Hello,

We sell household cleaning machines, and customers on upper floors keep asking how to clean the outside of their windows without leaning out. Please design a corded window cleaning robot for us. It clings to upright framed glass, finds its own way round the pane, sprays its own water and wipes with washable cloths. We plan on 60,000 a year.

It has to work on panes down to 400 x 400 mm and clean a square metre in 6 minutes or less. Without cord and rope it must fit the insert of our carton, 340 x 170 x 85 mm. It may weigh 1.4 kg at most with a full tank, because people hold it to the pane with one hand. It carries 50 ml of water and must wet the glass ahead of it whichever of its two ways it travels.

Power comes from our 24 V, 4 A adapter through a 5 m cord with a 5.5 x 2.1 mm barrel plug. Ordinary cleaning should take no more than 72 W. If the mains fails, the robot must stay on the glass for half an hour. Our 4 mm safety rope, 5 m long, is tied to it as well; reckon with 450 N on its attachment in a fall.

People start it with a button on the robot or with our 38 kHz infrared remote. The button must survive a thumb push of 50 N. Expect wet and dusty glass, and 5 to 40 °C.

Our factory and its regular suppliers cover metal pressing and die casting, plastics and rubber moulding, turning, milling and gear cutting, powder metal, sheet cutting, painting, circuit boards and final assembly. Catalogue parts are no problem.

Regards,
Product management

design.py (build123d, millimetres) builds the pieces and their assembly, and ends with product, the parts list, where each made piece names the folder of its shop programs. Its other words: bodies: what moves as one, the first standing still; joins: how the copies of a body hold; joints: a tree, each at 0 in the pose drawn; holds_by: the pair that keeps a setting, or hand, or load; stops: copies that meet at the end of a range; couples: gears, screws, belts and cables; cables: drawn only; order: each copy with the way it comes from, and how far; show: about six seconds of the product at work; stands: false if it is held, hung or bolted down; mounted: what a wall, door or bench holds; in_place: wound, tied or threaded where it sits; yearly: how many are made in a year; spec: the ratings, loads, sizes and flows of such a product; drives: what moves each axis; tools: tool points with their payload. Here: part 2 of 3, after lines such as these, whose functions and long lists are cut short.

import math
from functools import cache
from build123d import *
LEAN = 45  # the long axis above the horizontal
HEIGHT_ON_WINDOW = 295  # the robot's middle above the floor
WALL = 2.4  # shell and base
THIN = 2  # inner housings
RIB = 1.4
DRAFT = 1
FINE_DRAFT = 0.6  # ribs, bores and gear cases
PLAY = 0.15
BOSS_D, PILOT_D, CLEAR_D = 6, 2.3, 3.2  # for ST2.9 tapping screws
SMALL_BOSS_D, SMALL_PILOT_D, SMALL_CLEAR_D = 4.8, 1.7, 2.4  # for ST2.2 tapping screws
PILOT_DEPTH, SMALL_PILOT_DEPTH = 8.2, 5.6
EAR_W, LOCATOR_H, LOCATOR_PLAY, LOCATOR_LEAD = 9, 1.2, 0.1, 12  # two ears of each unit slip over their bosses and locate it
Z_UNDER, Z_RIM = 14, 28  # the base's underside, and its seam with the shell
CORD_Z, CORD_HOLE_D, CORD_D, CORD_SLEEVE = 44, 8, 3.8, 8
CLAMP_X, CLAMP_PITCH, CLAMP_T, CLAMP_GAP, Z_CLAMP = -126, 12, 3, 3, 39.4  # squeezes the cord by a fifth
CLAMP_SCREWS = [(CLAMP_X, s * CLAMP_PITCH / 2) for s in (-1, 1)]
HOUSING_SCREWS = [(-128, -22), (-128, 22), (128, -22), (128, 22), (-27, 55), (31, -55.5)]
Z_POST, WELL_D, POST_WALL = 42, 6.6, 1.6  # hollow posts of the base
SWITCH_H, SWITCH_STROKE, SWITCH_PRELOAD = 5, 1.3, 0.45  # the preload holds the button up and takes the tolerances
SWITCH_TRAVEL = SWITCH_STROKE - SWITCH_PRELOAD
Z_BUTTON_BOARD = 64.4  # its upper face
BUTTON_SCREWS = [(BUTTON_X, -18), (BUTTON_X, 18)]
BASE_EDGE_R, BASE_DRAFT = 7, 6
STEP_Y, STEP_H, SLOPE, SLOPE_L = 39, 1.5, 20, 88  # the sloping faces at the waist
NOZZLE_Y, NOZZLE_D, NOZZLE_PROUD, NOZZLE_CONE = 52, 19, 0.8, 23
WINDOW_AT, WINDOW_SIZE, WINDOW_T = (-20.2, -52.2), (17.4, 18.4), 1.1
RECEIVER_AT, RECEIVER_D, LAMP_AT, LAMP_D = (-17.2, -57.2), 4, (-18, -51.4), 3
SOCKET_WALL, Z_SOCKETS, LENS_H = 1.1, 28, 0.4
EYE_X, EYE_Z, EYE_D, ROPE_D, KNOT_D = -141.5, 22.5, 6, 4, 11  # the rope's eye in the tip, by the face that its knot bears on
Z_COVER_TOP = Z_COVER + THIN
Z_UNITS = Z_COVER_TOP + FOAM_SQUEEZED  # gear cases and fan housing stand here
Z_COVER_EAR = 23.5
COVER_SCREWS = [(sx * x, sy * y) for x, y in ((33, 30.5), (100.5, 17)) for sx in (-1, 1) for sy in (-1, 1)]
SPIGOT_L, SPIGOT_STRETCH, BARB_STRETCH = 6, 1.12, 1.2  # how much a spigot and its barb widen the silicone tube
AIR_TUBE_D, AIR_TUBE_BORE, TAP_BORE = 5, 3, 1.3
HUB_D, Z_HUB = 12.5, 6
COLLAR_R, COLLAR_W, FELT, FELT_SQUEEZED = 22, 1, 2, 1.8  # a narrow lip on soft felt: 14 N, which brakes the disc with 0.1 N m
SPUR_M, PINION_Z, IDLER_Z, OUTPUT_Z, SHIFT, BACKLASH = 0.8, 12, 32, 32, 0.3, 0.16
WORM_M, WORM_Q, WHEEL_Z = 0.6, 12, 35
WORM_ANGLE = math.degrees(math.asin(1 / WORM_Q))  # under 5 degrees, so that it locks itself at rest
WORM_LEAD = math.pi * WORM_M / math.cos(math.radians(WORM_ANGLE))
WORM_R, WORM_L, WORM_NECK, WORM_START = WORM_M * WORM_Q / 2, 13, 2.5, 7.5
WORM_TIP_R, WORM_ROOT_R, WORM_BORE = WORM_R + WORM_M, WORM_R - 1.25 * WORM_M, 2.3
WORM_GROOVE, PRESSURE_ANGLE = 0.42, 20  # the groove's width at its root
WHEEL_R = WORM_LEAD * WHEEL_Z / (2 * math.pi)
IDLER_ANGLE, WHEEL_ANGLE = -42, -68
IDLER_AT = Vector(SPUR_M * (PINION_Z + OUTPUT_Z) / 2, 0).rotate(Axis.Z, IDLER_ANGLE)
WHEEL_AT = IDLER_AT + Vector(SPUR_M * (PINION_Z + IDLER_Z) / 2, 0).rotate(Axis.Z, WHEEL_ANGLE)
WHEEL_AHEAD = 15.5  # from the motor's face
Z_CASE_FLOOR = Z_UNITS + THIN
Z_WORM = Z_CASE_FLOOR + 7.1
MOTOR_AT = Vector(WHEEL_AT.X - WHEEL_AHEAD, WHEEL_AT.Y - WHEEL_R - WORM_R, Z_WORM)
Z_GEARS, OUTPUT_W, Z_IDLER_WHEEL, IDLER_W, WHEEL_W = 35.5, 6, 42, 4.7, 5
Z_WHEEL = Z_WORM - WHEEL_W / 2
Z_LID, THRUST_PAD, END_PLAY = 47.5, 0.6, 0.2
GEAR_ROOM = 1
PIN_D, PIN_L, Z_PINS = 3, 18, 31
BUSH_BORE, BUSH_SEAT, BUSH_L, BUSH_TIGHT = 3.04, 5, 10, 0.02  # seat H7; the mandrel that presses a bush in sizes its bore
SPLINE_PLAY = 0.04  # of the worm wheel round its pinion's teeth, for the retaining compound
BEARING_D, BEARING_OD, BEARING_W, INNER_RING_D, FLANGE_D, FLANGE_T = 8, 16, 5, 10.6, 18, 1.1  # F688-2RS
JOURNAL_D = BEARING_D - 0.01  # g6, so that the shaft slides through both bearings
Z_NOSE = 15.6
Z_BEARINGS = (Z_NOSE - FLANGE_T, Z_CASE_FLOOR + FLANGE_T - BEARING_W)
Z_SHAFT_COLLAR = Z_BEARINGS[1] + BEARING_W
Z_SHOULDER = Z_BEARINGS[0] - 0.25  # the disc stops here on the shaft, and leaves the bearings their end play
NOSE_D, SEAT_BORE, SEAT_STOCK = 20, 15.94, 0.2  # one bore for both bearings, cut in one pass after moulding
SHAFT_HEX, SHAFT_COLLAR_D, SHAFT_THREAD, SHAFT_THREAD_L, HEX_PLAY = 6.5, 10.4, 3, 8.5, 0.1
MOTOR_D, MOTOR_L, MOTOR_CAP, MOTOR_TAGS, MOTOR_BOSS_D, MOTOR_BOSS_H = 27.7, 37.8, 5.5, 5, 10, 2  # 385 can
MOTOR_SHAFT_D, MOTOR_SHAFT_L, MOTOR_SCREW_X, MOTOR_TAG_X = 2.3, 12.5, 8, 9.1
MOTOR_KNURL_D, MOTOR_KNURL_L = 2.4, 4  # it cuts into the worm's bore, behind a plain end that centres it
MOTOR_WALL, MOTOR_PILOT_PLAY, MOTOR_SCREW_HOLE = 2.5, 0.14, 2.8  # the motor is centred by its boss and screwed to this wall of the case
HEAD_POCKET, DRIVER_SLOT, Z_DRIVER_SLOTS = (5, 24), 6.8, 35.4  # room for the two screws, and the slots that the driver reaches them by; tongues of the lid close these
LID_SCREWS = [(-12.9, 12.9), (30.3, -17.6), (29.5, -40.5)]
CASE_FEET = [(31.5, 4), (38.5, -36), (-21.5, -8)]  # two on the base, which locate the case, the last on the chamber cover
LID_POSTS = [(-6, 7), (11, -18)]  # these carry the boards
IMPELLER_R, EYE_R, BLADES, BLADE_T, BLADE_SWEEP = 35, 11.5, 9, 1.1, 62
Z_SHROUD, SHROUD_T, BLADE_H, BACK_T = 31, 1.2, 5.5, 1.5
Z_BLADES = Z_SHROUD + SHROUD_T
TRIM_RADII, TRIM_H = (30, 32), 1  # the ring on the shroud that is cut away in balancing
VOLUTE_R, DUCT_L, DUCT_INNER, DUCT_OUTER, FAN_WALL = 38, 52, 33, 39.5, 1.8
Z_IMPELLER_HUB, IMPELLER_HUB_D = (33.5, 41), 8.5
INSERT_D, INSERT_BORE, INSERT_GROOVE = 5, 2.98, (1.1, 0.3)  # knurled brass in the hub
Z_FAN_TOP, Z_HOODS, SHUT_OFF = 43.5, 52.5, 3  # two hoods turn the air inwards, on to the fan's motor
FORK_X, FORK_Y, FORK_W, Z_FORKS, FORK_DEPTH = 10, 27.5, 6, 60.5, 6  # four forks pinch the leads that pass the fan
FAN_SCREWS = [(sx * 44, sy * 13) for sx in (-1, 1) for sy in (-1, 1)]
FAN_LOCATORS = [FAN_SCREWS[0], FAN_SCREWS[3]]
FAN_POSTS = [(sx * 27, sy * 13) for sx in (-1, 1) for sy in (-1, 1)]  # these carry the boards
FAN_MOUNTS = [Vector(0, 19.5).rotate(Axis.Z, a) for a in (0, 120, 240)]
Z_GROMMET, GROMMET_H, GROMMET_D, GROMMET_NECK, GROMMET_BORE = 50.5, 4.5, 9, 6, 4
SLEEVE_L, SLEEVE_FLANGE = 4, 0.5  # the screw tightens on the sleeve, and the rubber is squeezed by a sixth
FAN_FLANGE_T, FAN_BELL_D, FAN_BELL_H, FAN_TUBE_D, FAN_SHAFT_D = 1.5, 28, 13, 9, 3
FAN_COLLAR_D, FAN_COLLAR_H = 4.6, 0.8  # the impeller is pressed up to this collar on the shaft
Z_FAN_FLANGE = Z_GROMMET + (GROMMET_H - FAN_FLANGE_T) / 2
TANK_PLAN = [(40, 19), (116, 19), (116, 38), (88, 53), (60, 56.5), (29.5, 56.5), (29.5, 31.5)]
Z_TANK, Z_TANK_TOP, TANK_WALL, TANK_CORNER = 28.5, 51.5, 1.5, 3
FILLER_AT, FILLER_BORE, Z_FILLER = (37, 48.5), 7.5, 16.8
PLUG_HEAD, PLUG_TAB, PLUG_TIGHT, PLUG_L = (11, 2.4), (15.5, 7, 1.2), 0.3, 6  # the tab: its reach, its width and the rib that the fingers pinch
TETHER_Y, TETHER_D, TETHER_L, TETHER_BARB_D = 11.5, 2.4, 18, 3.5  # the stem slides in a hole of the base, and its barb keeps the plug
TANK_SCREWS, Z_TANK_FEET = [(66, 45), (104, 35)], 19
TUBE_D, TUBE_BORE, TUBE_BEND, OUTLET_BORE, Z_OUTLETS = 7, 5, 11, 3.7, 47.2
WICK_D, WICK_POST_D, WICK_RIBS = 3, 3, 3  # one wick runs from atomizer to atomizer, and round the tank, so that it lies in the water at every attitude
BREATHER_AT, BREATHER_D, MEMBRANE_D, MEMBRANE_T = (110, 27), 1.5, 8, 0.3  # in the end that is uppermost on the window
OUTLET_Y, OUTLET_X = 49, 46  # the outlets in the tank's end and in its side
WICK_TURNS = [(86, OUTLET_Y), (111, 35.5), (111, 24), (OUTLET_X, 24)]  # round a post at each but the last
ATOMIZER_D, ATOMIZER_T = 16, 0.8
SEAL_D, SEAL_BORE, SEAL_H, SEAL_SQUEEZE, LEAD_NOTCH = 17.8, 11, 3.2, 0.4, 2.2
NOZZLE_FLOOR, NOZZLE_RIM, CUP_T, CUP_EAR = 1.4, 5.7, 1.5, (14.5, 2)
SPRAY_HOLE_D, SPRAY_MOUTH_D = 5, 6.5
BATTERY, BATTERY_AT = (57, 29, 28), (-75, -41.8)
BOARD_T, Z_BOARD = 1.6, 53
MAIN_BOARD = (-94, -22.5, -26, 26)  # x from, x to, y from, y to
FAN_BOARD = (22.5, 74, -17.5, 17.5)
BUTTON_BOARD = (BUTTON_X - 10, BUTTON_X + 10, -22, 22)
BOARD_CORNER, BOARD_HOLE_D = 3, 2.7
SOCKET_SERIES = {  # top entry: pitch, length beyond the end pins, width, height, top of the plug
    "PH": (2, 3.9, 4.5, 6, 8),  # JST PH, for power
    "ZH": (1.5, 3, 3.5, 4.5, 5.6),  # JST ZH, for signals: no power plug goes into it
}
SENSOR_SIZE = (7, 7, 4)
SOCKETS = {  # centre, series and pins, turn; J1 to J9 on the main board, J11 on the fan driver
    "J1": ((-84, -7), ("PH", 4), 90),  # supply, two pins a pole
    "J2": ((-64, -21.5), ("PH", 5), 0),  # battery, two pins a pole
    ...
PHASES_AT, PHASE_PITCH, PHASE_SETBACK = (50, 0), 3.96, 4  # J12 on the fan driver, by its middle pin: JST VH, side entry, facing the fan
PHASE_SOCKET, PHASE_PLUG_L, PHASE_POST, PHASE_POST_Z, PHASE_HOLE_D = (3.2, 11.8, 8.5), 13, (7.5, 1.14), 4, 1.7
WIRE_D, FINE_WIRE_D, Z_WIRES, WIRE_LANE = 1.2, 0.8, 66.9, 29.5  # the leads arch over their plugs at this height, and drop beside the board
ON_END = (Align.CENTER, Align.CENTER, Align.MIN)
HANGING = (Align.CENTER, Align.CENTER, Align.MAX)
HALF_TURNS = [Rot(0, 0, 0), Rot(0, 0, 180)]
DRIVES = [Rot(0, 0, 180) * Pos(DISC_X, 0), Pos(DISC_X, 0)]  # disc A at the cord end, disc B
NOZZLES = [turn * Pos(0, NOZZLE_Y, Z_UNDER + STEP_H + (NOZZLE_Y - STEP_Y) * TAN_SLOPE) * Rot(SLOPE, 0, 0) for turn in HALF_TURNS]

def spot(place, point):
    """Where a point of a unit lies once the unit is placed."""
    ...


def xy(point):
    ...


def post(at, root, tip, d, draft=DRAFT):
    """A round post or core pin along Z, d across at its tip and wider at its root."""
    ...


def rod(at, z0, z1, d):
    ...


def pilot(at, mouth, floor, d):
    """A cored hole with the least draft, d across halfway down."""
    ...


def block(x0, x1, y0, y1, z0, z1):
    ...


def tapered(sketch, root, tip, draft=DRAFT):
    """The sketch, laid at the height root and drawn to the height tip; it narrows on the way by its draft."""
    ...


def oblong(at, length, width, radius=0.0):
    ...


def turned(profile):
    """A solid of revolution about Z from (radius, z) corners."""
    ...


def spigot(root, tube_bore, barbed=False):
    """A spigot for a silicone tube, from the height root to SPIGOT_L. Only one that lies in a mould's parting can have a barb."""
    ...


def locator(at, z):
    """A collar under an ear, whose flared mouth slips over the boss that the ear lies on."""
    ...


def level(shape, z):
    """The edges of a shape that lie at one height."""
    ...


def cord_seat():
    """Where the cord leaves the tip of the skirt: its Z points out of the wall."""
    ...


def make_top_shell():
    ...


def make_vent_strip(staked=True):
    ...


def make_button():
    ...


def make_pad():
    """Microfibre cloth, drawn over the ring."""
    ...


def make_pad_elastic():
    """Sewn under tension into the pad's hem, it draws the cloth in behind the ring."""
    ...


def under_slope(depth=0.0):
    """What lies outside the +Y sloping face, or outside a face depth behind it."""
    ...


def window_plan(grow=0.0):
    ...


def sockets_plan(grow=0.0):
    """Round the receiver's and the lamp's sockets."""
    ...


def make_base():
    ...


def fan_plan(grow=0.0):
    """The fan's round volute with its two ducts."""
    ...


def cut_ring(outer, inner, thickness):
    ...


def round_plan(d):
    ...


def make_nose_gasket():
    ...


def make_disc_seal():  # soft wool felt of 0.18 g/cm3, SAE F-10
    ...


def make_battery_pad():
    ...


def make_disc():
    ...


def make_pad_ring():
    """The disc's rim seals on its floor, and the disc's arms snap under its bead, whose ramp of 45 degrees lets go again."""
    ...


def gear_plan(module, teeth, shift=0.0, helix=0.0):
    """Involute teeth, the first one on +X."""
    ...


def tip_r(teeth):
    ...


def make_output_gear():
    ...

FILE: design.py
def make_middle_gear():
    with BuildPart() as gear:
        with BuildSketch(Plane.XY.offset(Z_GEARS)):
            add(gear_plan(SPUR_M, PINION_Z, SHIFT))
        extrude(amount=Z_IDLER_WHEEL - Z_GEARS)
        with BuildSketch(Plane.XY.offset(Z_IDLER_WHEEL)):
            add(gear_plan(SPUR_M, IDLER_Z, -SHIFT))
        extrude(amount=IDLER_W)
        add(rod((0, 0), Z_GEARS, Z_LID, BUSH_SEAT), mode=Mode.SUBTRACT)
    return gear.part


def make_gear_bush():
    return cut_ring(round_plan(BUSH_SEAT + BUSH_TIGHT), round_plan(BUSH_BORE), BUSH_L)


def make_wheel_pinion():
    with BuildPart() as pinion:
        with BuildSketch(Plane.XY.offset(Z_WHEEL)):
            add(gear_plan(SPUR_M, PINION_Z, SHIFT))
            Circle(BUSH_SEAT / 2, mode=Mode.SUBTRACT)
        extrude(amount=Z_IDLER_WHEEL + IDLER_W - Z_WHEEL)
    return pinion.part


def spline_plan():
    """The worm wheel's bore: its pinion's teeth, with play."""
    return Face(gear_plan(SPUR_M, PINION_Z, SHIFT).outer_wire().offset_2d(SPLINE_PLAY, Kind.INTERSECTION))


def make_worm_wheel():
    """Wrought bronze. It sits on its pinion's teeth, flush with their lower end."""
    twist = math.degrees(WHEEL_W / WORM_Q / WHEEL_R)
    teeth = gear_plan(WORM_M, WHEEL_Z, helix=WORM_ANGLE).moved(Pos(0, 0, Z_WHEEL) * Rot(0, 0, -twist / 2))
    with BuildPart() as wheel:
        add(Solid.extrude_linear_with_rotation(teeth, (0, 0, Z_WHEEL), (0, 0, WHEEL_W), twist))
        with BuildSketch(Plane.XY.offset(Z_WHEEL)):
            add(spline_plan())
        extrude(amount=WHEEL_W, mode=Mode.SUBTRACT)
    return wheel.part


def make_worm():
    """Single start, right hand. The bore opens at z = 0, and the motor's shaft bottoms in it."""
    neck, depth = WORM_ROOT_R - 0.1, MOTOR_SHAFT_L - WORM_START
    outer = WORM_TIP_R + 0.2
    mouth = WORM_GROOVE / 2 + (outer - WORM_ROOT_R) * math.tan(math.radians(PRESSURE_ANGLE))
    section = Face(Wire.make_polygon([(WORM_ROOT_R, 0, -WORM_GROOVE / 2), (outer, 0, -mouth), (outer, 0, mouth), (WORM_ROOT_R, 0, WORM_GROOVE / 2)]))
    groove = Solid.sweep(section, Wire([Edge.make_helix(WORM_LEAD, WORM_LEAD, WORM_R)]), is_frenet=True)
    with BuildPart() as worm:
        add(turned([(WORM_BORE / 2 + 0.3, 0), (neck - 0.2, 0), (neck, 0.2), (neck, WORM_NECK - 1), (WORM_TIP_R, WORM_NECK + 0.45), (WORM_TIP_R, WORM_L - WORM_TIP_R + neck),
                    (neck, WORM_L), (0, WORM_L), (0, depth + 1.1), (1, depth + 0.5), (1, depth), (WORM_BORE / 2, depth), (WORM_BORE / 2, 0.3)]).rotate(Axis.Z, 90))
        for k in range(math.ceil(WORM_L / WORM_LEAD) + 1):
            add(groove.moved(Pos(0, 0, k * WORM_LEAD)), mode=Mode.SUBTRACT)
    return worm.part


def make_output_shaft():
    low, shoulder, top = Z_HUB + 0.1, Z_SHOULDER, Z_GEARS + OUTPUT_W
    with BuildPart() as shaft:
        add(rod((0, 0), shoulder, Z_SHAFT_COLLAR, JOURNAL_D))
        chamfer(level(shaft.part, shoulder), 0.2)
        add(rod((0, 0), Z_SHAFT_COLLAR, Z_GEARS, SHAFT_COLLAR_D))
        for z0, z1 in ((low, shoulder), (Z_GEARS, top)):
            with BuildSketch(Plane.XY.offset(z0)):
                RegularPolygon(SHAFT_HEX / 2, 6, major_radius=False)
            extrude(amount=z1 - z0)
        corner = SHAFT_HEX / 2 - 0.1
        add(turned([(0, low), (corner, low), (corner + 3, low + 1.7), (corner + 3, top - 1.7), (corner, top), (0, top)]), mode=Mode.INTERSECT)  # lead-ins
        add(turned([(0, low), (SHAFT_THREAD / 2, low), (SHAFT_THREAD / 2, low + SHAFT_THREAD_L), (1.25, low + SHAFT_THREAD_L),
                    (1.25, low + SHAFT_THREAD_L + 1.5), (0, low + SHAFT_THREAD_L + 2.25)]), mode=Mode.SUBTRACT)
    return shaft.part


def case_plan(grow):
    """Round the three gears, the worm and the heads of the motor's screws."""
    x, y = MOTOR_AT.X + MOTOR_WALL, MOTOR_AT.Y
    reach = WORM_START + WORM_L + GEAR_ROOM - MOTOR_WALL
    with BuildSketch() as plan:
        for at, r in (((0, 0), tip_r(OUTPUT_Z)), (IDLER_AT, tip_r(IDLER_Z)), (WHEEL_AT, WHEEL_R + WORM_M)):
            with Locations(xy(at)):
                Circle(r + GEAR_ROOM + grow)
        add(oblong((x + (reach + 1) / 2, y), reach - 1 + 2 * grow, 2 * (WORM_TIP_R + GEAR_ROOM + grow), 0.4 + grow))
        add(oblong((x + HEAD_POCKET[0] / 2, y), HEAD_POCKET[0] + 2 * grow, HEAD_POCKET[1] + 2 * grow, 0.4 + grow))
    return plan.sketch


def motor_room():
    """What lies behind the motor's seat, which is square to its shaft and has no draft."""
    return block(MOTOR_AT.X - MOTOR_L, MOTOR_AT.X, MOTOR_AT.Y - HEAD_POCKET[1] / 2, MOTOR_AT.Y + HEAD_POCKET[1] / 2, Z_UNITS, Z_LID)


def motor_holes():
    """The pilot for the motor's boss and the holes for its screws, which one side core forms with the motor's seat."""
    face = Location(Plane(MOTOR_AT, x_dir=(0, 1, 0), z_dir=(1, 0, 0)))
    holes = [((0, 0), MOTOR_BOSS_D + MOTOR_PILOT_PLAY), ((-MOTOR_SCREW_X, 0), MOTOR_SCREW_HOLE), ((MOTOR_SCREW_X, 0), MOTOR_SCREW_HOLE)]
    lead_in = Solid.make_cone(MOTOR_BOSS_D / 2 + 0.4, MOTOR_BOSS_D / 2 - 0.1, 0.5)
    return [hole.moved(face) for hole in (lead_in, *(rod(at, 0, MOTOR_WALL + 0.5, d) for at, d in holes))]


def driver_slots(play=0.0):
    """In line with the motor's screws, out through the case's wall."""
    start, length = MOTOR_AT.X + MOTOR_WALL + HEAD_POCKET[0] / 2, WHEEL_AHEAD + 2 * WHEEL_R
    return [oblong((start + length / 2, MOTOR_AT.Y + y), length, DRIVER_SLOT - 2 * play) for y in (-MOTOR_SCREW_X, MOTOR_SCREW_X)]


def make_gear_case(bored=True):
    """Packed with grease. The bearings' flanges stop on the nose and on the floor, and the shaft holds them there."""
    seat, lead = SEAT_BORE / 2, 0.4
    mouth, neck = (seat, seat) if bored else (seat - SEAT_STOCK / 2, seat - 1.5 * SEAT_STOCK)
    with BuildPart() as case:
        add(tapered(case_plan(THIN + 0.15), Z_UNITS, Z_LID, FINE_DRAFT))
        add(tapered(oblong((MOTOR_AT.X + MOTOR_WALL / 4, MOTOR_AT.Y), MOTOR_WALL, HEAD_POCKET[1]), Z_UNITS, Z_LID, FINE_DRAFT))
        add(motor_room(), mode=Mode.SUBTRACT)
        add([post(at, Z_UNITS, Z_LID, BOSS_D) for at in LID_SCREWS])
        with BuildSketch(Plane.XY.offset(Z_UNITS)):
            for foot, gear in zip(CASE_FEET, (IDLER_AT, WHEEL_AT, Vector())):
                with BuildLine(mode=Mode.PRIVATE) as arm:
                    Line(foot, xy((Vector(foot) + gear) / 2))
                SlotArc(arm.line.edge(), EAR_W)
        extrude(amount=THIN)
        add([locator(at, Z_UNITS) for at in CASE_FEET[:2]])
        add(tapered(case_plan(0), Z_LID, Z_CASE_FLOOR, FINE_DRAFT), mode=Mode.SUBTRACT)
        add([tapered(slot, Z_DRIVER_SLOTS, Z_LID, -FINE_DRAFT) for slot in driver_slots()], mode=Mode.SUBTRACT)
        add(motor_holes(), mode=Mode.SUBTRACT)
        add([post(at, Z_CASE_FLOOR, z - END_PLAY, BOSS_D + 0.5) for at, z in ((IDLER_AT, Z_GEARS), (WHEEL_AT, Z_WHEEL))])
        add(post((0, 0), Z_UNITS, Z_NOSE, NOSE_D))
        add(turned([(0, Z_NOSE), (seat + lead, Z_NOSE), (mouth, Z_NOSE + lead + seat - mouth), (neck, Z_CASE_FLOOR - lead - seat + neck),
                    (seat + lead, Z_CASE_FLOOR), (0, Z_CASE_FLOOR)]), mode=Mode.SUBTRACT)
        add([rod(at, Z_PINS, Z_WHEEL, PIN_D - 0.03) for at in (IDLER_AT, WHEEL_AT)], mode=Mode.SUBTRACT)
        add([pilot(at, Z_LID, Z_LID - PILOT_DEPTH, PILOT_D) for at in LID_SCREWS], mode=Mode.SUBTRACT)
        add([post(at, Z_UNITS, Z_LID - PILOT_DEPTH - THIN, CLEAR_D) for at in LID_SCREWS], mode=Mode.SUBTRACT)  # cored from below
        add([rod(at, Z_UNITS, Z_CASE_FLOOR, CLEAR_D) for at in CASE_FEET], mode=Mode.SUBTRACT)
    return case.part


def make_gear_lid():
    low = Z_DRIVER_SLOTS + PLAY
    with BuildPart() as tongues:
        add([tapered(slot, Z_LID, low, FINE_DRAFT) for slot in driver_slots(PLAY)])
        add(tapered(case_plan(THIN), Z_LID, low, FINE_DRAFT), mode=Mode.INTERSECT)
        add(tapered(case_plan(0.2), low, Z_LID, FINE_DRAFT), mode=Mode.SUBTRACT)
    with BuildPart() as lid:
        with BuildSketch(Plane.XY.offset(Z_LID)):
            add(case_plan(THIN))
            with Locations(*LID_SCREWS):
                Circle(BOSS_D / 2 + 0.2)
        extrude(amount=THIN)
        add(tongues.part)
        add([rod(at, Z_LID, Z_LID - THRUST_PAD, BOSS_D + 0.5) for at in (IDLER_AT, WHEEL_AT)])
        add([post(at, Z_LID + THIN, Z_PINS + PIN_L + RIB, BOSS_D) for at in (IDLER_AT, WHEEL_AT)])  # these caps keep the pins in
        add([post(at, Z_LID + THIN, Z_BOARD, SMALL_BOSS_D) for at in LID_POSTS])
        add([rod(at, Z_LID - THRUST_PAD, Z_PINS + PIN_L + 0.1, PIN_D + 0.06) for at in (IDLER_AT, WHEEL_AT)], mode=Mode.SUBTRACT)
        add([rod(at, Z_LID, Z_LID + THIN, CLEAR_D) for at in LID_SCREWS], mode=Mode.SUBTRACT)
        add([pilot(at, Z_BOARD, Z_LID, SMALL_PILOT_D) for at in LID_POSTS], mode=Mode.SUBTRACT)
    return lid.part


def make_disc_motor():
    with BuildPart() as motor:
        Cylinder(MOTOR_D / 2, MOTOR_L - MOTOR_CAP, align=HANGING)
        fillet(level(motor.part, 0), 0.9)
        add(rod((0, 0), MOTOR_CAP - MOTOR_L, -MOTOR_L, MOTOR_D - 1))
        add(rod((0, 0), 0, MOTOR_BOSS_H, MOTOR_BOSS_D))
        add(rod((0, 0), -MOTOR_L, -MOTOR_L - MOTOR_TAGS / 2, MOTOR_BOSS_D))
        with Locations((0, 0, -MOTOR_L)), GridLocations(2 * MOTOR_TAG_X, 0, 2, 1):
            Box(0.4, 2.8, MOTOR_TAGS, align=HANGING)
        add(rod((0, 0), -3, MOTOR_BOSS_H, MOTOR_SHAFT_D + 0.04), mode=Mode.SUBTRACT)
        with GridLocations(2 * MOTOR_SCREW_X, 0, 2, 1):
            Cylinder(1.25, 3, align=HANGING, mode=Mode.SUBTRACT)
    return motor.part


def make_disc_motor_shaft():
    with BuildPart() as shaft:
        add(rod((0, 0), -2.9, MOTOR_SHAFT_L, MOTOR_SHAFT_D))
        add(rod((0, 0), WORM_START, WORM_START + MOTOR_KNURL_L, MOTOR_KNURL_D))
        chamfer(level(shaft.part, MOTOR_SHAFT_L), 0.2)
    return shaft.part


def make_bearing_inner():
    return cut_ring(round_plan(INNER_RING_D), round_plan(BEARING_D), BEARING_W)


def make_bearing_outer():
    """The outer ring with its flange at z = 0, the balls and their seals."""
    r, seal = BEARING_OD / 2, INNER_RING_D / 2 + 0.05
    return turned([(seal, 0.3), (r - 1.2, 0.3), (r - 1.2, 0), (FLANGE_D / 2, 0), (FLANGE_D / 2, FLANGE_T), (r, FLANGE_T), (r, BEARING_W - 0.2), (r - 0.2, BEARING_W),
                   (r - 1.2, BEARING_W), (r - 1.2, BEARING_W - 0.3), (seal, BEARING_W - 0.3)])


def make_gear_pin():
    with BuildPart() as pin:
        Cylinder(PIN_D / 2, PIN_L, align=ON_END)
        chamfer(pin.edges().filter_by(GeomType.CIRCLE), 0.3)
    return pin.part


# ---------------------------------------------------------------- fan

def between_hoods(low):
    """From the height low upwards. Its sides are where the mould's halves slide on each other, and leave the hoods open."""
    half = DUCT_INNER + (low - Z_FAN_TOP + FAN_WALL) * math.tan(math.radians(SHUT_OFF))
    return tapered(oblong((0, 0), 4 * VOLUTE_R, 2 * half), low, Z_HOODS + 1, -SHUT_OFF)


def make_fan_housing():
    """The air leaves its hoods into the shell, cools motors, boards and battery, and goes out by the vent strips and the base's slots."""
    roof, forks = Z_FAN_TOP - FAN_WALL, [(sx * FORK_X, sy * FORK_Y) for sx in (-1, 1) for sy in (-1, 1)]
    with BuildPart() as room:
        add(tapered(fan_plan(), Z_UNITS, Z_HOODS - FAN_WALL, FINE_DRAFT))
        add(between_hoods(roof), mode=Mode.SUBTRACT)
        tongue = tapered(oblong((VOLUTE_R, 0), 2 * (VOLUTE_R - IMPELLER_R - 2), RIB + 0.2), roof, Z_UNITS + 1, FINE_DRAFT)
        add([tongue.rotate(Axis.Z, a) for a in (30, 210)], mode=Mode.SUBTRACT)  # these part the flow between the two ducts
    with BuildPart() as housing:
        add(tapered(fan_plan(FAN_WALL), Z_UNITS, Z_HOODS, FINE_DRAFT))
        add(between_hoods(Z_FAN_TOP), mode=Mode.SUBTRACT)
        with BuildSketch(Plane.XY.offset(Z_UNITS)):
            for at in FAN_SCREWS:
                with BuildLine(mode=Mode.PRIVATE) as arm:
                    Line(at, xy(Vector(at) * 0.75))
                SlotArc(arm.line.edge(), EAR_W)
        extrude(amount=THIN)
        add([locator(at, Z_UNITS) for at in FAN_LOCATORS])
        add([post(at, Z_FAN_TOP, Z_GROMMET, BOSS_D + 0.5) for at in FAN_MOUNTS])
        add([post(at, Z_FAN_TOP, Z_BOARD, SMALL_BOSS_D) for at in FAN_POSTS])
        add([tapered(oblong(at, FAN_WALL, FORK_W), Z_FAN_TOP, Z_FORKS, FINE_DRAFT) for at in forks])
        add([tapered(oblong(at, 2 * FAN_WALL, 2 * WIRE_D), Z_FORKS, Z_FORKS - FORK_DEPTH, FINE_DRAFT) for at in forks], mode=Mode.SUBTRACT)
        add(room.part, mode=Mode.SUBTRACT)
        add(rod((0, 0), roof, Z_FAN_TOP, FAN_TUBE_D + 1.5), mode=Mode.SUBTRACT)
        add([rod(at, Z_UNITS, Z_UNITS + THIN, CLEAR_D) for at in FAN_SCREWS], mode=Mode.SUBTRACT)
        add([pilot(at, Z_GROMMET, roof, PILOT_D) for at in FAN_MOUNTS], mode=Mode.SUBTRACT)
        add([pilot(at, Z_BOARD, Z_FAN_TOP, SMALL_PILOT_D) for at in FAN_POSTS], mode=Mode.SUBTRACT)
    return housing.part


def make_impeller():
    back = Z_BLADES + BLADE_H
    inner, outer = EYE_R + 0.5, IMPELLER_R - 1
    with BuildSketch() as blade_plan:  # curved backwards for a fan that turns anticlockwise
        with BuildLine(mode=Mode.PRIVATE) as camber:
            ThreePointArc((inner, 0), xy(Vector((inner + outer) / 2, 0).rotate(Axis.Z, -0.6 * BLADE_SWEEP)), xy(Vector(outer, 0).rotate(Axis.Z, -BLADE_SWEEP)))
        SlotArc(camber.line.edge(), BLADE_T + 0.15)
    blade = tapered(blade_plan.sketch, back, Z_BLADES, FINE_DRAFT)
    with BuildPart() as impeller:
        add(rod((0, 0), back, back + BACK_T, 2 * IMPELLER_R))
        add(post((0, 0), back, Z_IMPELLER_HUB[0], IMPELLER_HUB_D - 1, 10))
        add(post((0, 0), back + BACK_T, Z_IMPELLER_HUB[1], IMPELLER_HUB_D))
        add([blade.rotate(Axis.Z, 360 * k / BLADES) for k in range(BLADES)])
        add([make_impeller_insert(), rod((0, 0), *Z_IMPELLER_HUB, INSERT_D - 1)], mode=Mode.SUBTRACT)
    return impeller.part


def make_impeller_insert():
    """Its knurl carries the torque, its groove the thrust."""
    (low, high), (width, depth), r, bore = Z_IMPELLER_HUB, INSERT_GROOVE, INSERT_D / 2, INSERT_BORE / 2
    groove = (low + high - width) / 2
    return turned([(bore, low), (r, low), (r, groove), (r - depth, groove), (r - depth, groove + width), (r, groove + width), (r, high), (bore + 0.3, high), (bore, high - 0.3)])


def make_impeller_shroud():
    """Its rim centres it on the tips of the blades. The finished fan unit is balanced to G6.3 by cuts in the ring underneath, which are not drawn"""
    rim_r, skirt, (inner, outer), low = IMPELLER_R - 1 + (BLADE_T + 0.15) / 2, Z_COVER_TOP + 1, TRIM_RADII, Z_SHROUD - TRIM_H
    return turned([(EYE_R, skirt), (EYE_R + SHROUD_T, skirt), (EYE_R + SHROUD_T, Z_SHROUD), (inner, Z_SHROUD), (inner + 0.3, low), (outer - 0.3, low), (outer, Z_SHROUD),
                   (rim_r + 1, Z_SHROUD), (rim_r + 1, Z_BLADES + 0.5), (rim_r, Z_BLADES + 0.5), (rim_r, Z_BLADES), (EYE_R + 0.3, Z_BLADES), (EYE_R, Z_BLADES - 0.3)])


FAN_STACK = (Z_FAN_FLANGE + 5.5, Z_FAN_FLANGE + 11.5)  # the stator's laminations
FAN_TUBE = (Z_IMPELLER_HUB[1] + 1, FAN_STACK[1] + 1.5)


def make_fan_motor_frame():
    with BuildPart() as frame:
        with BuildSketch(Plane.XY.offset(Z_FAN_FLANGE)):
            Circle(FAN_BELL_D / 2 + 1)
            for at in FAN_MOUNTS:
                with BuildLine(mode=Mode.PRIVATE) as arm:
                    Line((0, 0), xy(at))
                SlotArc(arm.line.edge(), GROMMET_D + 0.6)
            with Locations(*map(xy, FAN_MOUNTS)):
                Circle(GROMMET_NECK / 2, mode=Mode.SUBTRACT)
        extrude(amount=FAN_FLANGE_T)
        add(rod((0, 0), *FAN_TUBE, FAN_TUBE_D))
        add(block(-3, 3, -FAN_BELL_D / 2 - 1, 2 - FAN_BELL_D / 2, Z_FAN_FLANGE + FAN_FLANGE_T, Z_FAN_FLANGE + 2.8))  # terminals
        add(rod((0, 0), *FAN_TUBE, 5.5), mode=Mode.SUBTRACT)
        add([rod((0, 0), FAN_TUBE[0], FAN_TUBE[0] + 3, 7), rod((0, 0), FAN_TUBE[1], FAN_TUBE[1] - 3, 7)], mode=Mode.SUBTRACT)
    return frame.part


def make_fan_motor_bearing():
    return cut_ring(round_plan(7), round_plan(FAN_SHAFT_D + 0.04), 3)


def make_fan_motor_stator():
    with BuildPart() as stator:
        with BuildSketch(Plane.XY.offset(FAN_STACK[0])):
            Circle(11)
            Circle(10.2, mode=Mode.SUBTRACT)
            with PolarLocations(10.6, 9, 20):
                Rectangle(2, 1.5, mode=Mode.SUBTRACT)
            with PolarLocations(8, 9):
                Rectangle(5, 2)
            Circle(6)
            Circle(FAN_TUBE_D / 2, mode=Mode.SUBTRACT)
        extrude(amount=FAN_STACK[1] - FAN_STACK[0])
        with Locations((0, 0, sum(FAN_STACK) / 2)), PolarLocations(8.1, 9):  # coils
            Box(3.4, 4.2, FAN_STACK[1] - FAN_STACK[0] + 2.4)
    return stator.part


def make_fan_motor_rotor():
    low, r = Z_FAN_FLANGE + 3, FAN_BELL_D / 2
    top = low + FAN_BELL_H
    with BuildPart() as rotor:
        add(turned([(0, Z_IMPELLER_HUB[0]), (FAN_SHAFT_D / 2 - 0.2, Z_IMPELLER_HUB[0]), (FAN_SHAFT_D / 2, Z_IMPELLER_HUB[0] + 0.3), (FAN_SHAFT_D / 2, FAN_TUBE[1] + 0.1),
                    (2.2, FAN_TUBE[1] + 0.1), (2.2, top - 1), (r - 1, top - 1), (r - 1, FAN_STACK[1] + 0.5), (11.3, FAN_STACK[1] + 0.5), (11.3, FAN_STACK[0] - 0.5),
                    (r - 1, FAN_STACK[0] - 0.5), (r - 1, low), (r, low), (r, top - 0.8), (r - 0.8, top), (0, top)]))
        add(rod((0, 0), Z_IMPELLER_HUB[1], Z_IMPELLER_HUB[1] + FAN_COLLAR_H, FAN_COLLAR_D))
        with Locations((0, 0, top)), PolarLocations(8, 6):
            Cylinder(2.2, 1, align=HANGING, mode=Mode.SUBTRACT)
    return rotor.part


def make_grommet():
    """The motor's flange sits in its groove, under z = 0."""
    lip = (GROMMET_H - FAN_FLANGE_T) / 2
    with BuildPart() as grommet:
        with Locations((0, 0, lip / 2), (0, 0, -FAN_FLANGE_T - lip / 2)):
            Cylinder(GROMMET_D / 2, lip)
        fillet(grommet.edges(), 0.4 * lip)
        Cylinder(GROMMET_NECK / 2, FAN_FLANGE_T, align=HANGING)
        with Locations((0, 0, lip)):
            Cylinder(GROMMET_BORE / 2, GROMMET_H, align=HANGING, mode=Mode.SUBTRACT)
        fillet(grommet.edges().filter_by(GeomType.CIRCLE).filter_by(lambda e: abs(e.radius - GROMMET_BORE / 2) < 0.01), 0.2 * lip)
    return grommet.part


def make_grommet_sleeve():
    bore, r, flange, top = CLEAR_D / 2, GROMMET_BORE / 2, GROMMET_D / 2 - 0.5, SLEEVE_L + SLEEVE_FLANGE
    return turned([(bore, 0), (r, 0), (r, SLEEVE_L), (flange, SLEEVE_L), (flange, top), (bore, top)])


# ---------------------------------------------------------------- tank, nozzles and window

def tank_plan(inset=0.0):
    with BuildSketch() as plan:
        Polygon(*TANK_PLAN, align=None)
        if inset:
            offset(amount=-inset, kind=Kind.INTERSECTION)
        fillet(plan.vertices(), max(TANK_CORNER - inset, 0.8))
    return plan.sketch

def tank_outlets():
    """Where the two spigots leave the tank's wall, with Z pointing out."""
    return [Plane((TANK_PLAN[-1][0], OUTLET_Y, Z_OUTLETS), z_dir=(-1, 0, 0)), Plane((OUTLET_X, TANK_PLAN[0][1], Z_OUTLETS), z_dir=(0, -1, 0))]


def tank_room():
    return tapered(tank_plan(TANK_WALL), Z_TANK_TOP, Z_TANK + TANK_WALL, FINE_DRAFT)


def wick_posts():
    """Inside each turn that the wick takes round the tank."""
    corners = [Vector(at) for at in (xy(tank_outlets()[0].origin), *WICK_TURNS)]
    ways = [(b - a).normalized() for a, b in zip(corners, corners[1:])]
    return [corner + (b - a).normalized() * (WICK_D + WICK_POST_D) / (a + b).length for corner, a, b in zip(corners[1:], ways, ways[1:])]


def make_tank():
    with BuildPart() as tank:
        add([tapered(tank_plan(), Z_OUTLETS, z, FINE_DRAFT) for z in (Z_TANK, Z_TANK_TOP)])
        add([spigot(-TANK_WALL / 2, TUBE_BORE, barbed=True).moved(Location(outlet)) for outlet in tank_outlets()])
        add(tank_room(), mode=Mode.SUBTRACT)
        add([post(at, Z_TANK + TANK_WALL, Z_TANK_TOP - 0.5, WICK_POST_D, FINE_DRAFT) for at in wick_posts()])
        add(post(FILLER_AT, Z_TANK, Z_FILLER, FILLER_BORE + 2 * TANK_WALL - 0.2, FINE_DRAFT))
        add([post(at, Z_TANK, Z_TANK_FEET, BOSS_D) for at in TANK_SCREWS])
        add(post(FILLER_AT, Z_FILLER, Z_TANK + TANK_WALL, FILLER_BORE - 0.2, FINE_DRAFT), mode=Mode.SUBTRACT)
        add([pilot(at, Z_TANK_FEET, Z_TANK, PILOT_D) for at in TANK_SCREWS], mode=Mode.SUBTRACT)
        add([rod((0, 0), -TANK_WALL - 0.5, SPIGOT_L, OUTLET_BORE).moved(Location(outlet)) for outlet in tank_outlets()], mode=Mode.SUBTRACT)
    return tank.part


def make_tank_lid():
    with BuildPart() as lid:
        extrude(tank_plan().moved(Pos(0, 0, Z_TANK_TOP)), TANK_WALL, dir=(0, 0, 1))
        with BuildSketch(Plane.XY.offset(Z_TANK_TOP)):
            add(tank_plan(TANK_WALL + 0.1))
            add(tank_plan(TANK_WALL + 1.2), mode=Mode.SUBTRACT)
        extrude(amount=1.2, dir=(0, 0, -1))
        add(rod(BREATHER_AT, Z_TANK_TOP, Z_TANK_TOP + TANK_WALL, BREATHER_D), mode=Mode.SUBTRACT)
    return lid.part


def make_breather_membrane():
    with BuildPart() as membrane:
        Cylinder(MEMBRANE_D / 2, MEMBRANE_T, align=ON_END)
    return membrane.part


def make_filler_plug():
    (head_d, head_t), (reach, width, rib) = PLUG_HEAD, PLUG_TAB
    r, stem, barb = (FILLER_BORE + PLUG_TIGHT) / 2, TETHER_D / 2, TETHER_L - 3
    with BuildPart() as plug:
        with BuildSketch():
            Circle(head_d / 2)
            add([oblong(((width / 2 - reach) / 2, 0), reach + width / 2, width, width), oblong((0, TETHER_Y / 2), 2 * TETHER_D, TETHER_Y + 2 * TETHER_D, TETHER_D)])
        extrude(amount=-head_t)
        add(tapered(oblong((width / 2 - reach, 0), 2 * rib, width - 1, rib), 0, rib, BASE_DRAFT))
        add(turned([(r - 1.6, 0), (r, 0), (r, PLUG_L - 1), (r - 0.7, PLUG_L), (r - 1.5, PLUG_L)]))
        add(turned([(0, 0), (stem, 0), (stem, barb), (TETHER_BARB_D / 2, barb + 0.3), (stem - 0.3, TETHER_L), (0, TETHER_L)]).moved(Pos(0, TETHER_Y)))
    return plug.part


def make_nozzle_cover():
    pocket, widest = SEAL_D / 2 + 0.05, NOZZLE_D / 2 + WALL * math.tan(math.radians(NOZZLE_CONE))
    with BuildPart() as cover:
        add(turned([(SPRAY_HOLE_D / 2, NOZZLE_FLOOR), (SPRAY_HOLE_D / 2, NOZZLE_FLOOR - 0.8), (SPRAY_MOUTH_D / 2, -NOZZLE_PROUD), (NOZZLE_D / 2 - 0.6, -NOZZLE_PROUD),
                    (NOZZLE_D / 2, 0), (widest, WALL), (widest - 0.1, NOZZLE_RIM), (pocket + 0.1, NOZZLE_RIM), (pocket, NOZZLE_FLOOR)]))
        add(tapered(oblong((pocket + 1, 0), 4, LEAD_NOTCH), WALL, NOZZLE_RIM, -DRAFT), mode=Mode.SUBTRACT)  # way for the atomizer's leads
    return cover.part


def cup_seat():
    """The level face that the nozzle's screw bears on."""
    upright = Vector(0, 0, 1).rotate(Axis.X, -SLOPE)
    return Plane(Vector(-CUP_EAR[0], CUP_EAR[1], NOZZLE_RIM + CUP_T / 2) + upright * 1.35, x_dir=(1, 0, 0), z_dir=upright)


def make_nozzle_cup():
    top, seat = NOZZLE_RIM + CUP_T, cup_seat()
    ear = (-CUP_EAR[0], CUP_EAR[1] + 0.5)
    with BuildPart() as cup:
        add(post(ear, top - 0.2, top + 3, BOSS_D - 0.2))
        split(bisect_by=seat, keep=Keep.BOTTOM)
        with BuildSketch(Plane.XY.offset(NOZZLE_RIM)):
            Circle(SEAL_D / 2 + 1.5)
            with Locations((ear[0] + 3, ear[1])):
                SlotCenterToCenter(6, BOSS_D + 0.6)
        extrude(amount=CUP_T)
        add(rod((0, 0), 0, 2, SMALL_BOSS_D).moved(Location(seat)), mode=Mode.SUBTRACT)  # spot face
        with BuildSketch(Plane.XY.offset(NOZZLE_RIM)):  # this ring squeezes the seal
            Circle(SEAL_D / 2)
            Circle(SEAL_D / 2 - THIN, mode=Mode.SUBTRACT)
        extrude(amount=NOZZLE_FLOOR + SEAL_H - SEAL_SQUEEZE - NOZZLE_RIM)
        add(spigot(0, TUBE_BORE).moved(Pos(0, 0, top)))
        add(rod((0, 0), NOZZLE_RIM, top + SPIGOT_L, OUTLET_BORE), mode=Mode.SUBTRACT)
        with Locations((0, 0, NOZZLE_RIM)), PolarLocations(OUTLET_BORE / 2, WICK_RIBS):  # these hold the wick's end against the mesh
            Cone((OUTLET_BORE - WICK_D) / 2 + 0.2, (OUTLET_BORE - WICK_D) / 2, 2 * CUP_T, align=ON_END)
        add(tapered(oblong((ear[0], ear[1] - 0.2), SMALL_CLEAR_D + 0.1, 3.9, 2), NOZZLE_RIM, top + 3), mode=Mode.SUBTRACT)
    return cup.part


def seal_notch():
    """The atomizer's leads leave through the seal's rim, beside the lip on the water's side, which stays whole."""
    return block(ATOMIZER_D / 2 - 0.05, SEAL_D, -LEAD_NOTCH / 2, LEAD_NOTCH / 2, 0, (SEAL_H + ATOMIZER_T) / 2)


def make_atomizer_seal():
    lip, groove = (SEAL_H - ATOMIZER_T) / 2, ATOMIZER_D / 2
    with BuildPart() as seal:
        add(turned([(SEAL_BORE / 2, 0), (SEAL_D / 2, 0), (SEAL_D / 2, SEAL_H), (SEAL_BORE / 2 + 1, SEAL_H), (SEAL_BORE / 2 + 1, SEAL_H - lip),
                    (groove, SEAL_H - lip), (groove, lip), (SEAL_BORE / 2, lip)]))
        add([seal_notch(), block(0, SEAL_D, -LEAD_NOTCH / 2, LEAD_NOTCH / 2, 0, lip)], mode=Mode.SUBTRACT)
    return seal.part


def make_atomizer():
    """Its plain steel face is the wet one. The ceramic ring and both leads are on the dry side, at z = 0."""
    with BuildPart() as atomizer:
        Cylinder(ATOMIZER_D / 2, ATOMIZER_T, align=ON_END)
        add(rod((0, 0), 0, ATOMIZER_T - 0.2, 7.6), mode=Mode.SUBTRACT)
        with PolarLocations(1, 6):
            Cylinder(0.2, ATOMIZER_T, align=ON_END, mode=Mode.SUBTRACT)
        add([block(SEAL_BORE / 2, SEAL_D / 2 - 0.1, -0.8, 0.8, -0.4, 0), block(ATOMIZER_D / 2 + 0.2, SEAL_D / 2 + 1.8, -0.8, 0.8, -0.1, 0.6)])  # leads
    return atomizer.part


def make_window():
    outside, inside = (under_slope(depth).moved(HALF_TURNS[1]) for depth in (0, WINDOW_T))
    lenses = ((RECEIVER_AT, RECEIVER_D), (LAMP_AT, LAMP_D))
    with BuildPart() as marks:
        add([rod(at, Z_UNDER, Z_SOCKETS, 1.25 * d) for at, d in lenses])
        add(outside, mode=Mode.INTERSECT)
        add(under_slope(-LENS_H).moved(HALF_TURNS[1]), mode=Mode.SUBTRACT)
    with BuildPart() as sockets:
        add(tapered(sockets_plan(0.2), Z_UNDER, Z_SOCKETS))
        add([pilot(at, Z_SOCKETS, Z_SOCKETS - 8, d + 0.1) for at, d in lenses], mode=Mode.SUBTRACT)
        add(inside, mode=Mode.SUBTRACT)
    with BuildPart() as window:
        extrude(window_plan(-0.15), Z_RIM)
        add(inside, mode=Mode.INTERSECT)
        add(outside, mode=Mode.SUBTRACT)
        add([marks.part, sockets.part])
    return window.part


def rounded_path(corners, radius):
    """Points along a path, each with its direction: its ends, and where each bend begins and ends. One radius, or one for each bend."""
    corners, radii = [Vector(c) for c in corners], radius if isinstance(radius, list) else [radius] * len(corners)
    ways = [(b - a).normalized() for a, b in zip(corners, corners[1:])]
    marks = [(corners[0], ways[0])]
    for corner, r, a, b in zip(corners[1:], radii, ways, ways[1:]):
        reach = r * math.tan(math.radians(a.get_angle(b)) / 2)
        marks += [(corner - a * reach, a), (corner + b * reach, b)]
    return marks + [(corners[-1], ways[-1])]


def bent(corners, radius, d, bore=0.0):
    """Tube or rod along straights and bends."""
    marks = rounded_path(corners, radius)
    path = Wire([Edge.make_tangent_arc(a, way, b) if k % 2 else Edge.make_line(a, b) for k, ((a, way), (b, _)) in enumerate(zip(marks, marks[1:]))])
    with BuildPart() as length:
        with BuildSketch(Plane(marks[0][0], z_dir=marks[0][1])):
            Circle(d / 2)
            if bore:
                Circle(bore / 2, mode=Mode.SUBTRACT)
        sweep(path=path)
    return length.part


def water_way(side):
    """The corners of a tube, from its nozzle's spigot up past the fan to its outlet."""
    top, outlet, lane = NOZZLE_RIM + CUP_T, tank_outlets()[side], DUCT_L / 2 + FAN_WALL + TUBE_D / 2 + 1.5
    level_run = [(5, OUTLET_Y)], [(5, 2 - OUTLET_Y), (lane, 2 - OUTLET_Y), (lane, -22), (OUTLET_X, -2)]
    return [*(spot(NOZZLES[side], (0, 0, top + z)) for z in (0.5, SPIGOT_L + 3.5)), *((*at, Z_OUTLETS) for at in level_run[side]), outlet.origin + outlet.z_dir * 0.5]


def make_short_tube():
    return bent(water_way(0), TUBE_BEND, TUBE_D, TUBE_BORE)


def make_long_tube():
    return bent(water_way(1), TUBE_BEND, TUBE_D, TUBE_BORE)


def make_wick():
    """Both ends press on the meshes."""
    ends = [spot(place, (0, 0, NOZZLE_FLOOR + (SEAL_H + ATOMIZER_T) / 2 - 0.1)) for place in NOZZLES]
    short, long = water_way(0)[1:-1], water_way(1)[1:-1]
    radii = [TUBE_BEND] * len(short) + [(WICK_D + WICK_POST_D) / 2] * len(WICK_TURNS) + [TUBE_BEND] * len(long)
    return bent([ends[0], *short, *((*at, Z_OUTLETS) for at in WICK_TURNS), *long[::-1], ends[1]], radii, WICK_D)


def make_pressure_tube():
    return cut_ring(round_plan(AIR_TUBE_D), round_plan(AIR_TUBE_BORE), Z_BOARD - SENSOR_SIZE[2] - Z_COVER_TOP - 1)


# ---------------------------------------------------------------- electrics

def bare_board(outline, holes):
    x0, x1, y0, y1 = outline
    with BuildPart() as board:
        with BuildSketch():
            add(oblong(((x0 + x1) / 2, (y0 + y1) / 2), x1 - x0, y1 - y0, BOARD_CORNER))
            with Locations(*holes):
                Circle(BOARD_HOLE_D / 2, mode=Mode.SUBTRACT)
        extrude(amount=BOARD_T)
    return board.part


MAIN_BOARD_SCREWS = FAN_POSTS[:2] + [xy(spot(DRIVES[0], at)) for at in LID_POSTS]
FAN_BOARD_SCREWS = FAN_POSTS[2:] + [xy(spot(DRIVES[1], LID_POSTS[0]))]


def make_main_board():
    return bare_board(MAIN_BOARD, MAIN_BOARD_SCREWS)


def make_fan_board():
    with BuildPart() as board:
        add(bare_board(FAN_BOARD, FAN_BOARD_SCREWS))
        with Locations(PHASES_AT), GridLocations(0, PHASE_PITCH, 1, 3):
            Cylinder(PHASE_HOLE_D / 2, BOARD_T, align=ON_END, mode=Mode.SUBTRACT)
    return board.part


def make_button_board():
    return bare_board(BUTTON_BOARD, BUTTON_SCREWS)


def make_socket(series, pins):
    pitch, ends, width, height, _ = SOCKET_SERIES[series]
    length = pitch * (pins - 1)
    with BuildPart() as socket:
        Box(length + ends, width, height, align=ON_END)
        with Locations((0, 0, 1.5)):
            Box(length + ends - 1, width - 1, height, align=ON_END, mode=Mode.SUBTRACT)
            with Locations((0, width / 2)):
                Box(length - 0.8, 1.2, height, align=ON_END, mode=Mode.SUBTRACT)  # keyway
    return socket.part


def make_plug(series, pins):
    pitch, ends, width, _, top = SOCKET_SERIES[series]
    length = pitch * (pins - 1)
    with BuildPart() as plug:
        with Locations((0, 0, 1.5)):
            Box(length + ends - 0.96, width - 0.96, top - 1.5, align=ON_END)
            with Locations((0, width / 2 - 0.5)):
                Box(length - 1, 1, top - 1.5, align=ON_END)  # key
        with Locations((0, 0, top)):
            Box(length + ends - 0.1, width, 1, align=HANGING)
    return plug.part


def make_phase_socket():
    (t, width, height), (reach, post_w) = PHASE_SOCKET, PHASE_POST
    with BuildPart() as socket:
        add(block(-t, 0, -width / 2, width / 2, 0, height))
        with Locations((-t, 0, PHASE_POST_Z)), GridLocations(0, PHASE_PITCH, 1, 3):
            Box(reach, post_w, post_w, align=(Align.MAX, Align.CENTER, Align.CENTER))
        add(block(-t - reach + 1, -t, 1 - width / 2, width / 2 - 1, height - 1, height))  # the wall that keys and latches the plug
    return socket.part


def make_phase_plug():
    (t, width, height), (reach, post_w) = PHASE_SOCKET, PHASE_POST
    with BuildPart() as plug:
        add(block(-t - PHASE_PLUG_L, -t, -width / 2, width / 2, 0.4, height - 1))
        with Locations((-t, 0, PHASE_POST_Z)), GridLocations(0, PHASE_PITCH, 1, 3):
            Box(reach + 0.5, post_w - 0.04, post_w - 0.04, align=(Align.MAX, Align.CENTER, Align.CENTER), mode=Mode.SUBTRACT)
    return plug.part


def make_switch():
    with BuildPart() as switch:
        Box(6, 6, 3.5, align=ON_END)
        with GridLocations(6.6, 0, 2, 1):
            Box(1, 1.4, 0.3, align=ON_END)
        add(rod((0, 0), 2 - SWITCH_TRAVEL, 3.5, 3.6), mode=Mode.SUBTRACT)
    return switch.part


def make_switch_plunger():
    with BuildPart() as plunger:
        add(rod((0, 0), 2, SWITCH_H - SWITCH_PRELOAD, 3.5))
    return plunger.part


def make_pressure_sensor():
    with BuildPart() as sensor:
        Box(*SENSOR_SIZE, align=HANGING)
        add(rod((0, 0), -SENSOR_SIZE[2], -SENSOR_SIZE[2] - SPIGOT_L, AIR_TUBE_BORE + 0.3))
        add(rod((0, 0), -2, -SENSOR_SIZE[2] - SPIGOT_L, TAP_BORE), mode=Mode.SUBTRACT)
    return sensor.part


def leaded_lens(d, length):
    """A lamp or receiver in a round body, which looks along -Z from its flange."""
    with BuildPart() as lens:
        Cylinder(d / 2, length, align=HANGING)
        fillet(level(lens.part, -length), d / 2 - 0.3)
        Cylinder(d / 2 + 0.4, 1, align=ON_END)
        Box(d, 0.5, 4, align=ON_END)
    return lens.part


def make_battery():
    with BuildPart() as battery:
        Box(*BATTERY, align=ON_END)
        fillet(battery.edges(), 2.5)
    return battery.part


def make_cord_grommet():
    neck, r = CORD_HOLE_D / 2, CORD_D / 2
    return turned([(r, 1.6), (neck - 1, 1.6), (neck + 0.8, 0.4), (neck + 0.8, 0), (neck, 0), (neck, -WALL - 0.3), (neck + 2, -WALL - 0.3), (neck + 2, -WALL - 2),
                   (neck - 0.5, -WALL - 2), (neck - 1, -CORD_SLEEVE), (r, -CORD_SLEEVE)])


def make_dc_plug():
    """5.5 x 2.1 barrel with its locking collar; the cord enters at z = 0."""
    return turned([(0, 0), (2.8, 0), (3.6, 10), (5, 11), (5, 27), (6, 27), (6, 35), (2.75, 35), (2.75, 44.5), (1.05, 44.5), (1.05, 36), (0, 36)])


def make_rope_knot():  # a figure of eight
    with BuildPart() as knot:
        with BuildSketch(Plane.XZ):
            with Locations((KNOT_D / 2 - ROPE_D / 2, 0)):
                Circle(ROPE_D / 2)
        revolve(axis=Axis.Z)
        add(rod((0, 0), -ROPE_D / 2, 1.5 * ROPE_D, ROPE_D))
    return knot.part


def make_carabiner():
    """A D-shaped hook with its sleeved gate; the rope is tied at the origin."""
    with BuildPart() as hook:
        add(bent([(22, 11, 0), (62, 17, 0), (52, -11, 0), (0, -11, 0), (0, 7.7, 0), (22, 11, 0)], 7, 5))
        with Locations(Plane((29, 12.05, 0), z_dir=(40, 6, 0))):
            Cylinder(3.6, 20)
    return hook.part


# ---------------------------------------------------------------- screws

def pan_screw(d, length, head_d, head_h, pointed):
    tip = [(0.1 * d, -length), (d / 2, 0.8 * d - length)] if pointed else [(0.39 * d, -length), (d / 2, 0.12 * d - length)]
    with BuildPart() as screw:
        add(turned([(0, -length), *tip, (d / 2, 0), (head_d / 2, 0), (head_d / 2, 0.5 * head_h), (0.33 * head_d, head_h), (0, head_h)]))
        with Locations((0, 0, head_h)), PolarLocations(0, 2, angular_range=180):
            Box(0.55 * head_d, 0.2 * d, 0.5 * head_h, align=HANGING, mode=Mode.SUBTRACT)
    return screw.part


def make_disc_washer():
    return cut_ring(round_plan(9), round_plan(3.2), 0.8)


# ---------------------------------------------------------------- where everything goes

POSE = Location(Plane((0, 0, HEIGHT_ON_WINDOW), x_dir=Vector(1, 0, 0).rotate(Axis.Y, -LEAN), z_dir=(0, -1, 0)))
UPSIDE_DOWN = Rot(180, 0, 0)
Z_BOARD_TOP = Z_BOARD + BOARD_T


def in_mesh(turn, teeth, towards, other_teeth):
    """The turn that puts a gear's gaps on the teeth of its mate, from which it lies at the angle towards."""
    return towards + 180 - 180 / other_teeth - (turn - towards) * teeth / other_teeth


IDLER_TURN = in_mesh(0, OUTPUT_Z, IDLER_ANGLE, PINION_Z)
WHEEL_TURN = in_mesh(IDLER_TURN, IDLER_Z, WHEEL_ANGLE, PINION_Z)
WORM_TURN = -360 * ((WHEEL_AHEAD - WORM_START) / WORM_LEAD + (WHEEL_TURN + 90) * WHEEL_Z / 360) % 360
MOTORS = [drive * Location(Plane(MOTOR_AT, x_dir=(0, 1, 0), z_dir=(1, 0, 0))) for drive in DRIVES]
SOCKET_PLACES = {name: Pos(*at, Z_BOARD_TOP) * Rot(0, 0, turn) for name, (at, kind, turn) in SOCKETS.items()}
SOCKETS_OF = {kind: [name for name, socket in SOCKETS.items() if socket[1] == kind] for kind in sorted({socket[1] for socket in SOCKETS.values()})}
SOCKET_PIECES, PLUG_PIECES = ({(series, pins): f"{names[series]} {pins} way" for series, pins in SOCKETS_OF}
                              for names in ({"PH": "Socket", "ZH": "Signal socket"}, {"PH": "Plug", "ZH": "Signal plug"}))
PHASE_PLACE = Pos(PHASES_AT[0] - PHASE_SETBACK, PHASES_AT[1], Z_BOARD_TOP)
SCREW_GROUPS = {  # ST2.9 x 9.5
    "cover": [Pos(*at, Z_COVER_EAR + THIN) for at in COVER_SCREWS],
    "fan": [Pos(*at, Z_UNITS + THIN) for at in FAN_SCREWS],
    "cord clamp": [Pos(*at, Z_CLAMP - CLAMP_T) * UPSIDE_DOWN for at in CLAMP_SCREWS],
    "lid A": [DRIVES[0] * Pos(*at, Z_LID + THIN) for at in LID_SCREWS],
    "lid B": [DRIVES[1] * Pos(*at, Z_LID + THIN) for at in LID_SCREWS],
    "feet": [drive * Pos(*at, Z_CASE_FLOOR) for drive in DRIVES for at in CASE_FEET],
    "tank": [Pos(*at, Z_TANK_FEET - THIN) * UPSIDE_DOWN for at in TANK_SCREWS],
    "housing": [Pos(*at, Z_POST - THIN) * UPSIDE_DOWN for at in HOUSING_SCREWS],
}
SMALL_SCREW_GROUPS = {  # ST2.2 x 6.5
    "nozzles": [place * Location(cup_seat()) for place in NOZZLES],
    "boards": [Pos(*at, Z_BOARD_TOP) for at in MAIN_BOARD_SCREWS + FAN_BOARD_SCREWS],
    "button board": [Pos(*at, Z_BUTTON_BOARD - BOARD_T) * UPSIDE_DOWN for at in BUTTON_SCREWS],
}
KNOT_PLACE = Pos(EYE_X + ROPE_D / 2, 0, EYE_Z) * Rot(0, 90, 0)
BEARING_PLACES = [Pos(0, 0, Z_BEARINGS[0]), Pos(0, 0, Z_SHAFT_COLLAR) * UPSIDE_DOWN]  # flanges outwards
SCREW_SEAT = MOTOR_WALL + (Z_LID - Z_WORM) * math.tan(math.radians(FINE_DRAFT))
CORD_MOUTH = spot(POSE * Location(cord_seat()), (0, 0, 1.6))
HANG_X = CORD_MOUTH.X - 3.8
PLUG_PLACE = Location(Plane((HANG_X + 35, CORD_MOUTH.Y - 2, 6), z_dir=(1, 0, 0)))
HOOK_PLACE = Pos(HANG_X + 45, -EYE_Z, 3.6)

if __name__ == "__main__":
    pad, ring, disc, disc_seal, washer = make_pad(), make_pad_ring(), make_disc(), make_disc_seal(), make_disc_washer()
    case, lid, motor, motor_shaft, worm = make_gear_case(), make_gear_lid(), make_disc_motor(), make_disc_motor_shaft(), make_worm()
    wheel, middle, output, shaft, pin = make_worm_wheel(), make_middle_gear(), make_output_gear(), make_output_shaft(), make_gear_pin()
    inner, outer, nose_gasket, grommet, fan_bearing = make_bearing_inner(), make_bearing_outer(), make_nose_gasket(), make_grommet(), make_fan_motor_bearing()
    strip, battery_pad, bush, pinion, sleeve, elastic = make_vent_strip(), make_battery_pad(), make_gear_bush(), make_wheel_pinion(), make_grommet_sleeve(), make_pad_elastic()
    nozzle, cup, seal, atomizer = make_nozzle_cover(), make_nozzle_cup(), make_atomizer_seal(), make_atomizer()
    sockets, plugs = ({kind: make(*kind) for kind in SOCKETS_OF} for make in (make_socket, make_plug))
    screw, long_screw, small_screw = pan_screw(2.9, 9.5, 5.5, 2.4, True), pan_screw(2.9, 13, 5.5, 2.4, True), pan_screw(2.2, 6.5, 4.2, 1.8, True)
    disc_screw, motor_screw = pan_screw(3, 8, 5.6, 2.4, False), pan_screw(2.5, 5, 5, 2.1, False)
    assembly = Compound(children=[
        POSE * make_base(),  # Base-1
        POSE * make_top_shell(),  # Top shell-1
        *[POSE * turn * strip for turn in HALF_TURNS],  # Vent strip
        POSE * make_button(),  # Button-1
        *[POSE * drive * pad for drive in DRIVES],  # Pad
        *[POSE * drive * elastic for drive in DRIVES],  # Pad elastic
        *[POSE * drive * ring for drive in DRIVES],  # Pad ring
        *[POSE * drive * disc for drive in DRIVES],  # Disc
        *[POSE * drive * Pos(0, 0, Z_HUB - 0.8) * washer for drive in DRIVES],  # Disc washer
        *[POSE * drive * Pos(0, 0, Z_HUB - 0.8) * UPSIDE_DOWN * disc_screw for drive in DRIVES],  # Disc screw
        *[POSE * drive * Pos(0, 0, Z_UNDER - FELT) * disc_seal for drive in DRIVES],  # Disc seal
        *[POSE * drive * case for drive in DRIVES],  # Gear case
        *[POSE * drive * lid for drive in DRIVES],  # Gear lid
        *[POSE * drive * Pos(0, 0, z) * inner for drive in DRIVES for z in Z_BEARINGS],  # Bearing inner ring
        *[POSE * drive * place * outer for drive in DRIVES for place in BEARING_PLACES],  # Bearing outer ring
        *[POSE * drive * shaft for drive in DRIVES],  # Output shaft
        *[POSE * drive * output for drive in DRIVES],  # Output gear
        *[POSE * drive * Pos(IDLER_AT) * Rot(0, 0, IDLER_TURN) * middle for drive in DRIVES],  # Middle gear
        *[POSE * drive * Pos(*xy(at), z) * bush for drive in DRIVES for at, z in ((IDLER_AT, Z_GEARS), (WHEEL_AT, Z_WHEEL))],  # Gear bush
        *[POSE * drive * Pos(WHEEL_AT) * Rot(0, 0, WHEEL_TURN) * pinion for drive in DRIVES],  # Wheel pinion
        *[POSE * drive * Pos(WHEEL_AT) * Rot(0, 0, WHEEL_TURN) * wheel for drive in DRIVES],  # Worm wheel
        *[POSE * drive * Pos(*xy(at), Z_PINS) * pin for drive in DRIVES for at in (IDLER_AT, WHEEL_AT)],  # Gear pin
        *[POSE * place * motor for place in MOTORS],  # Disc motor
        *[POSE * place * motor_shaft for place in MOTORS],  # Disc motor shaft
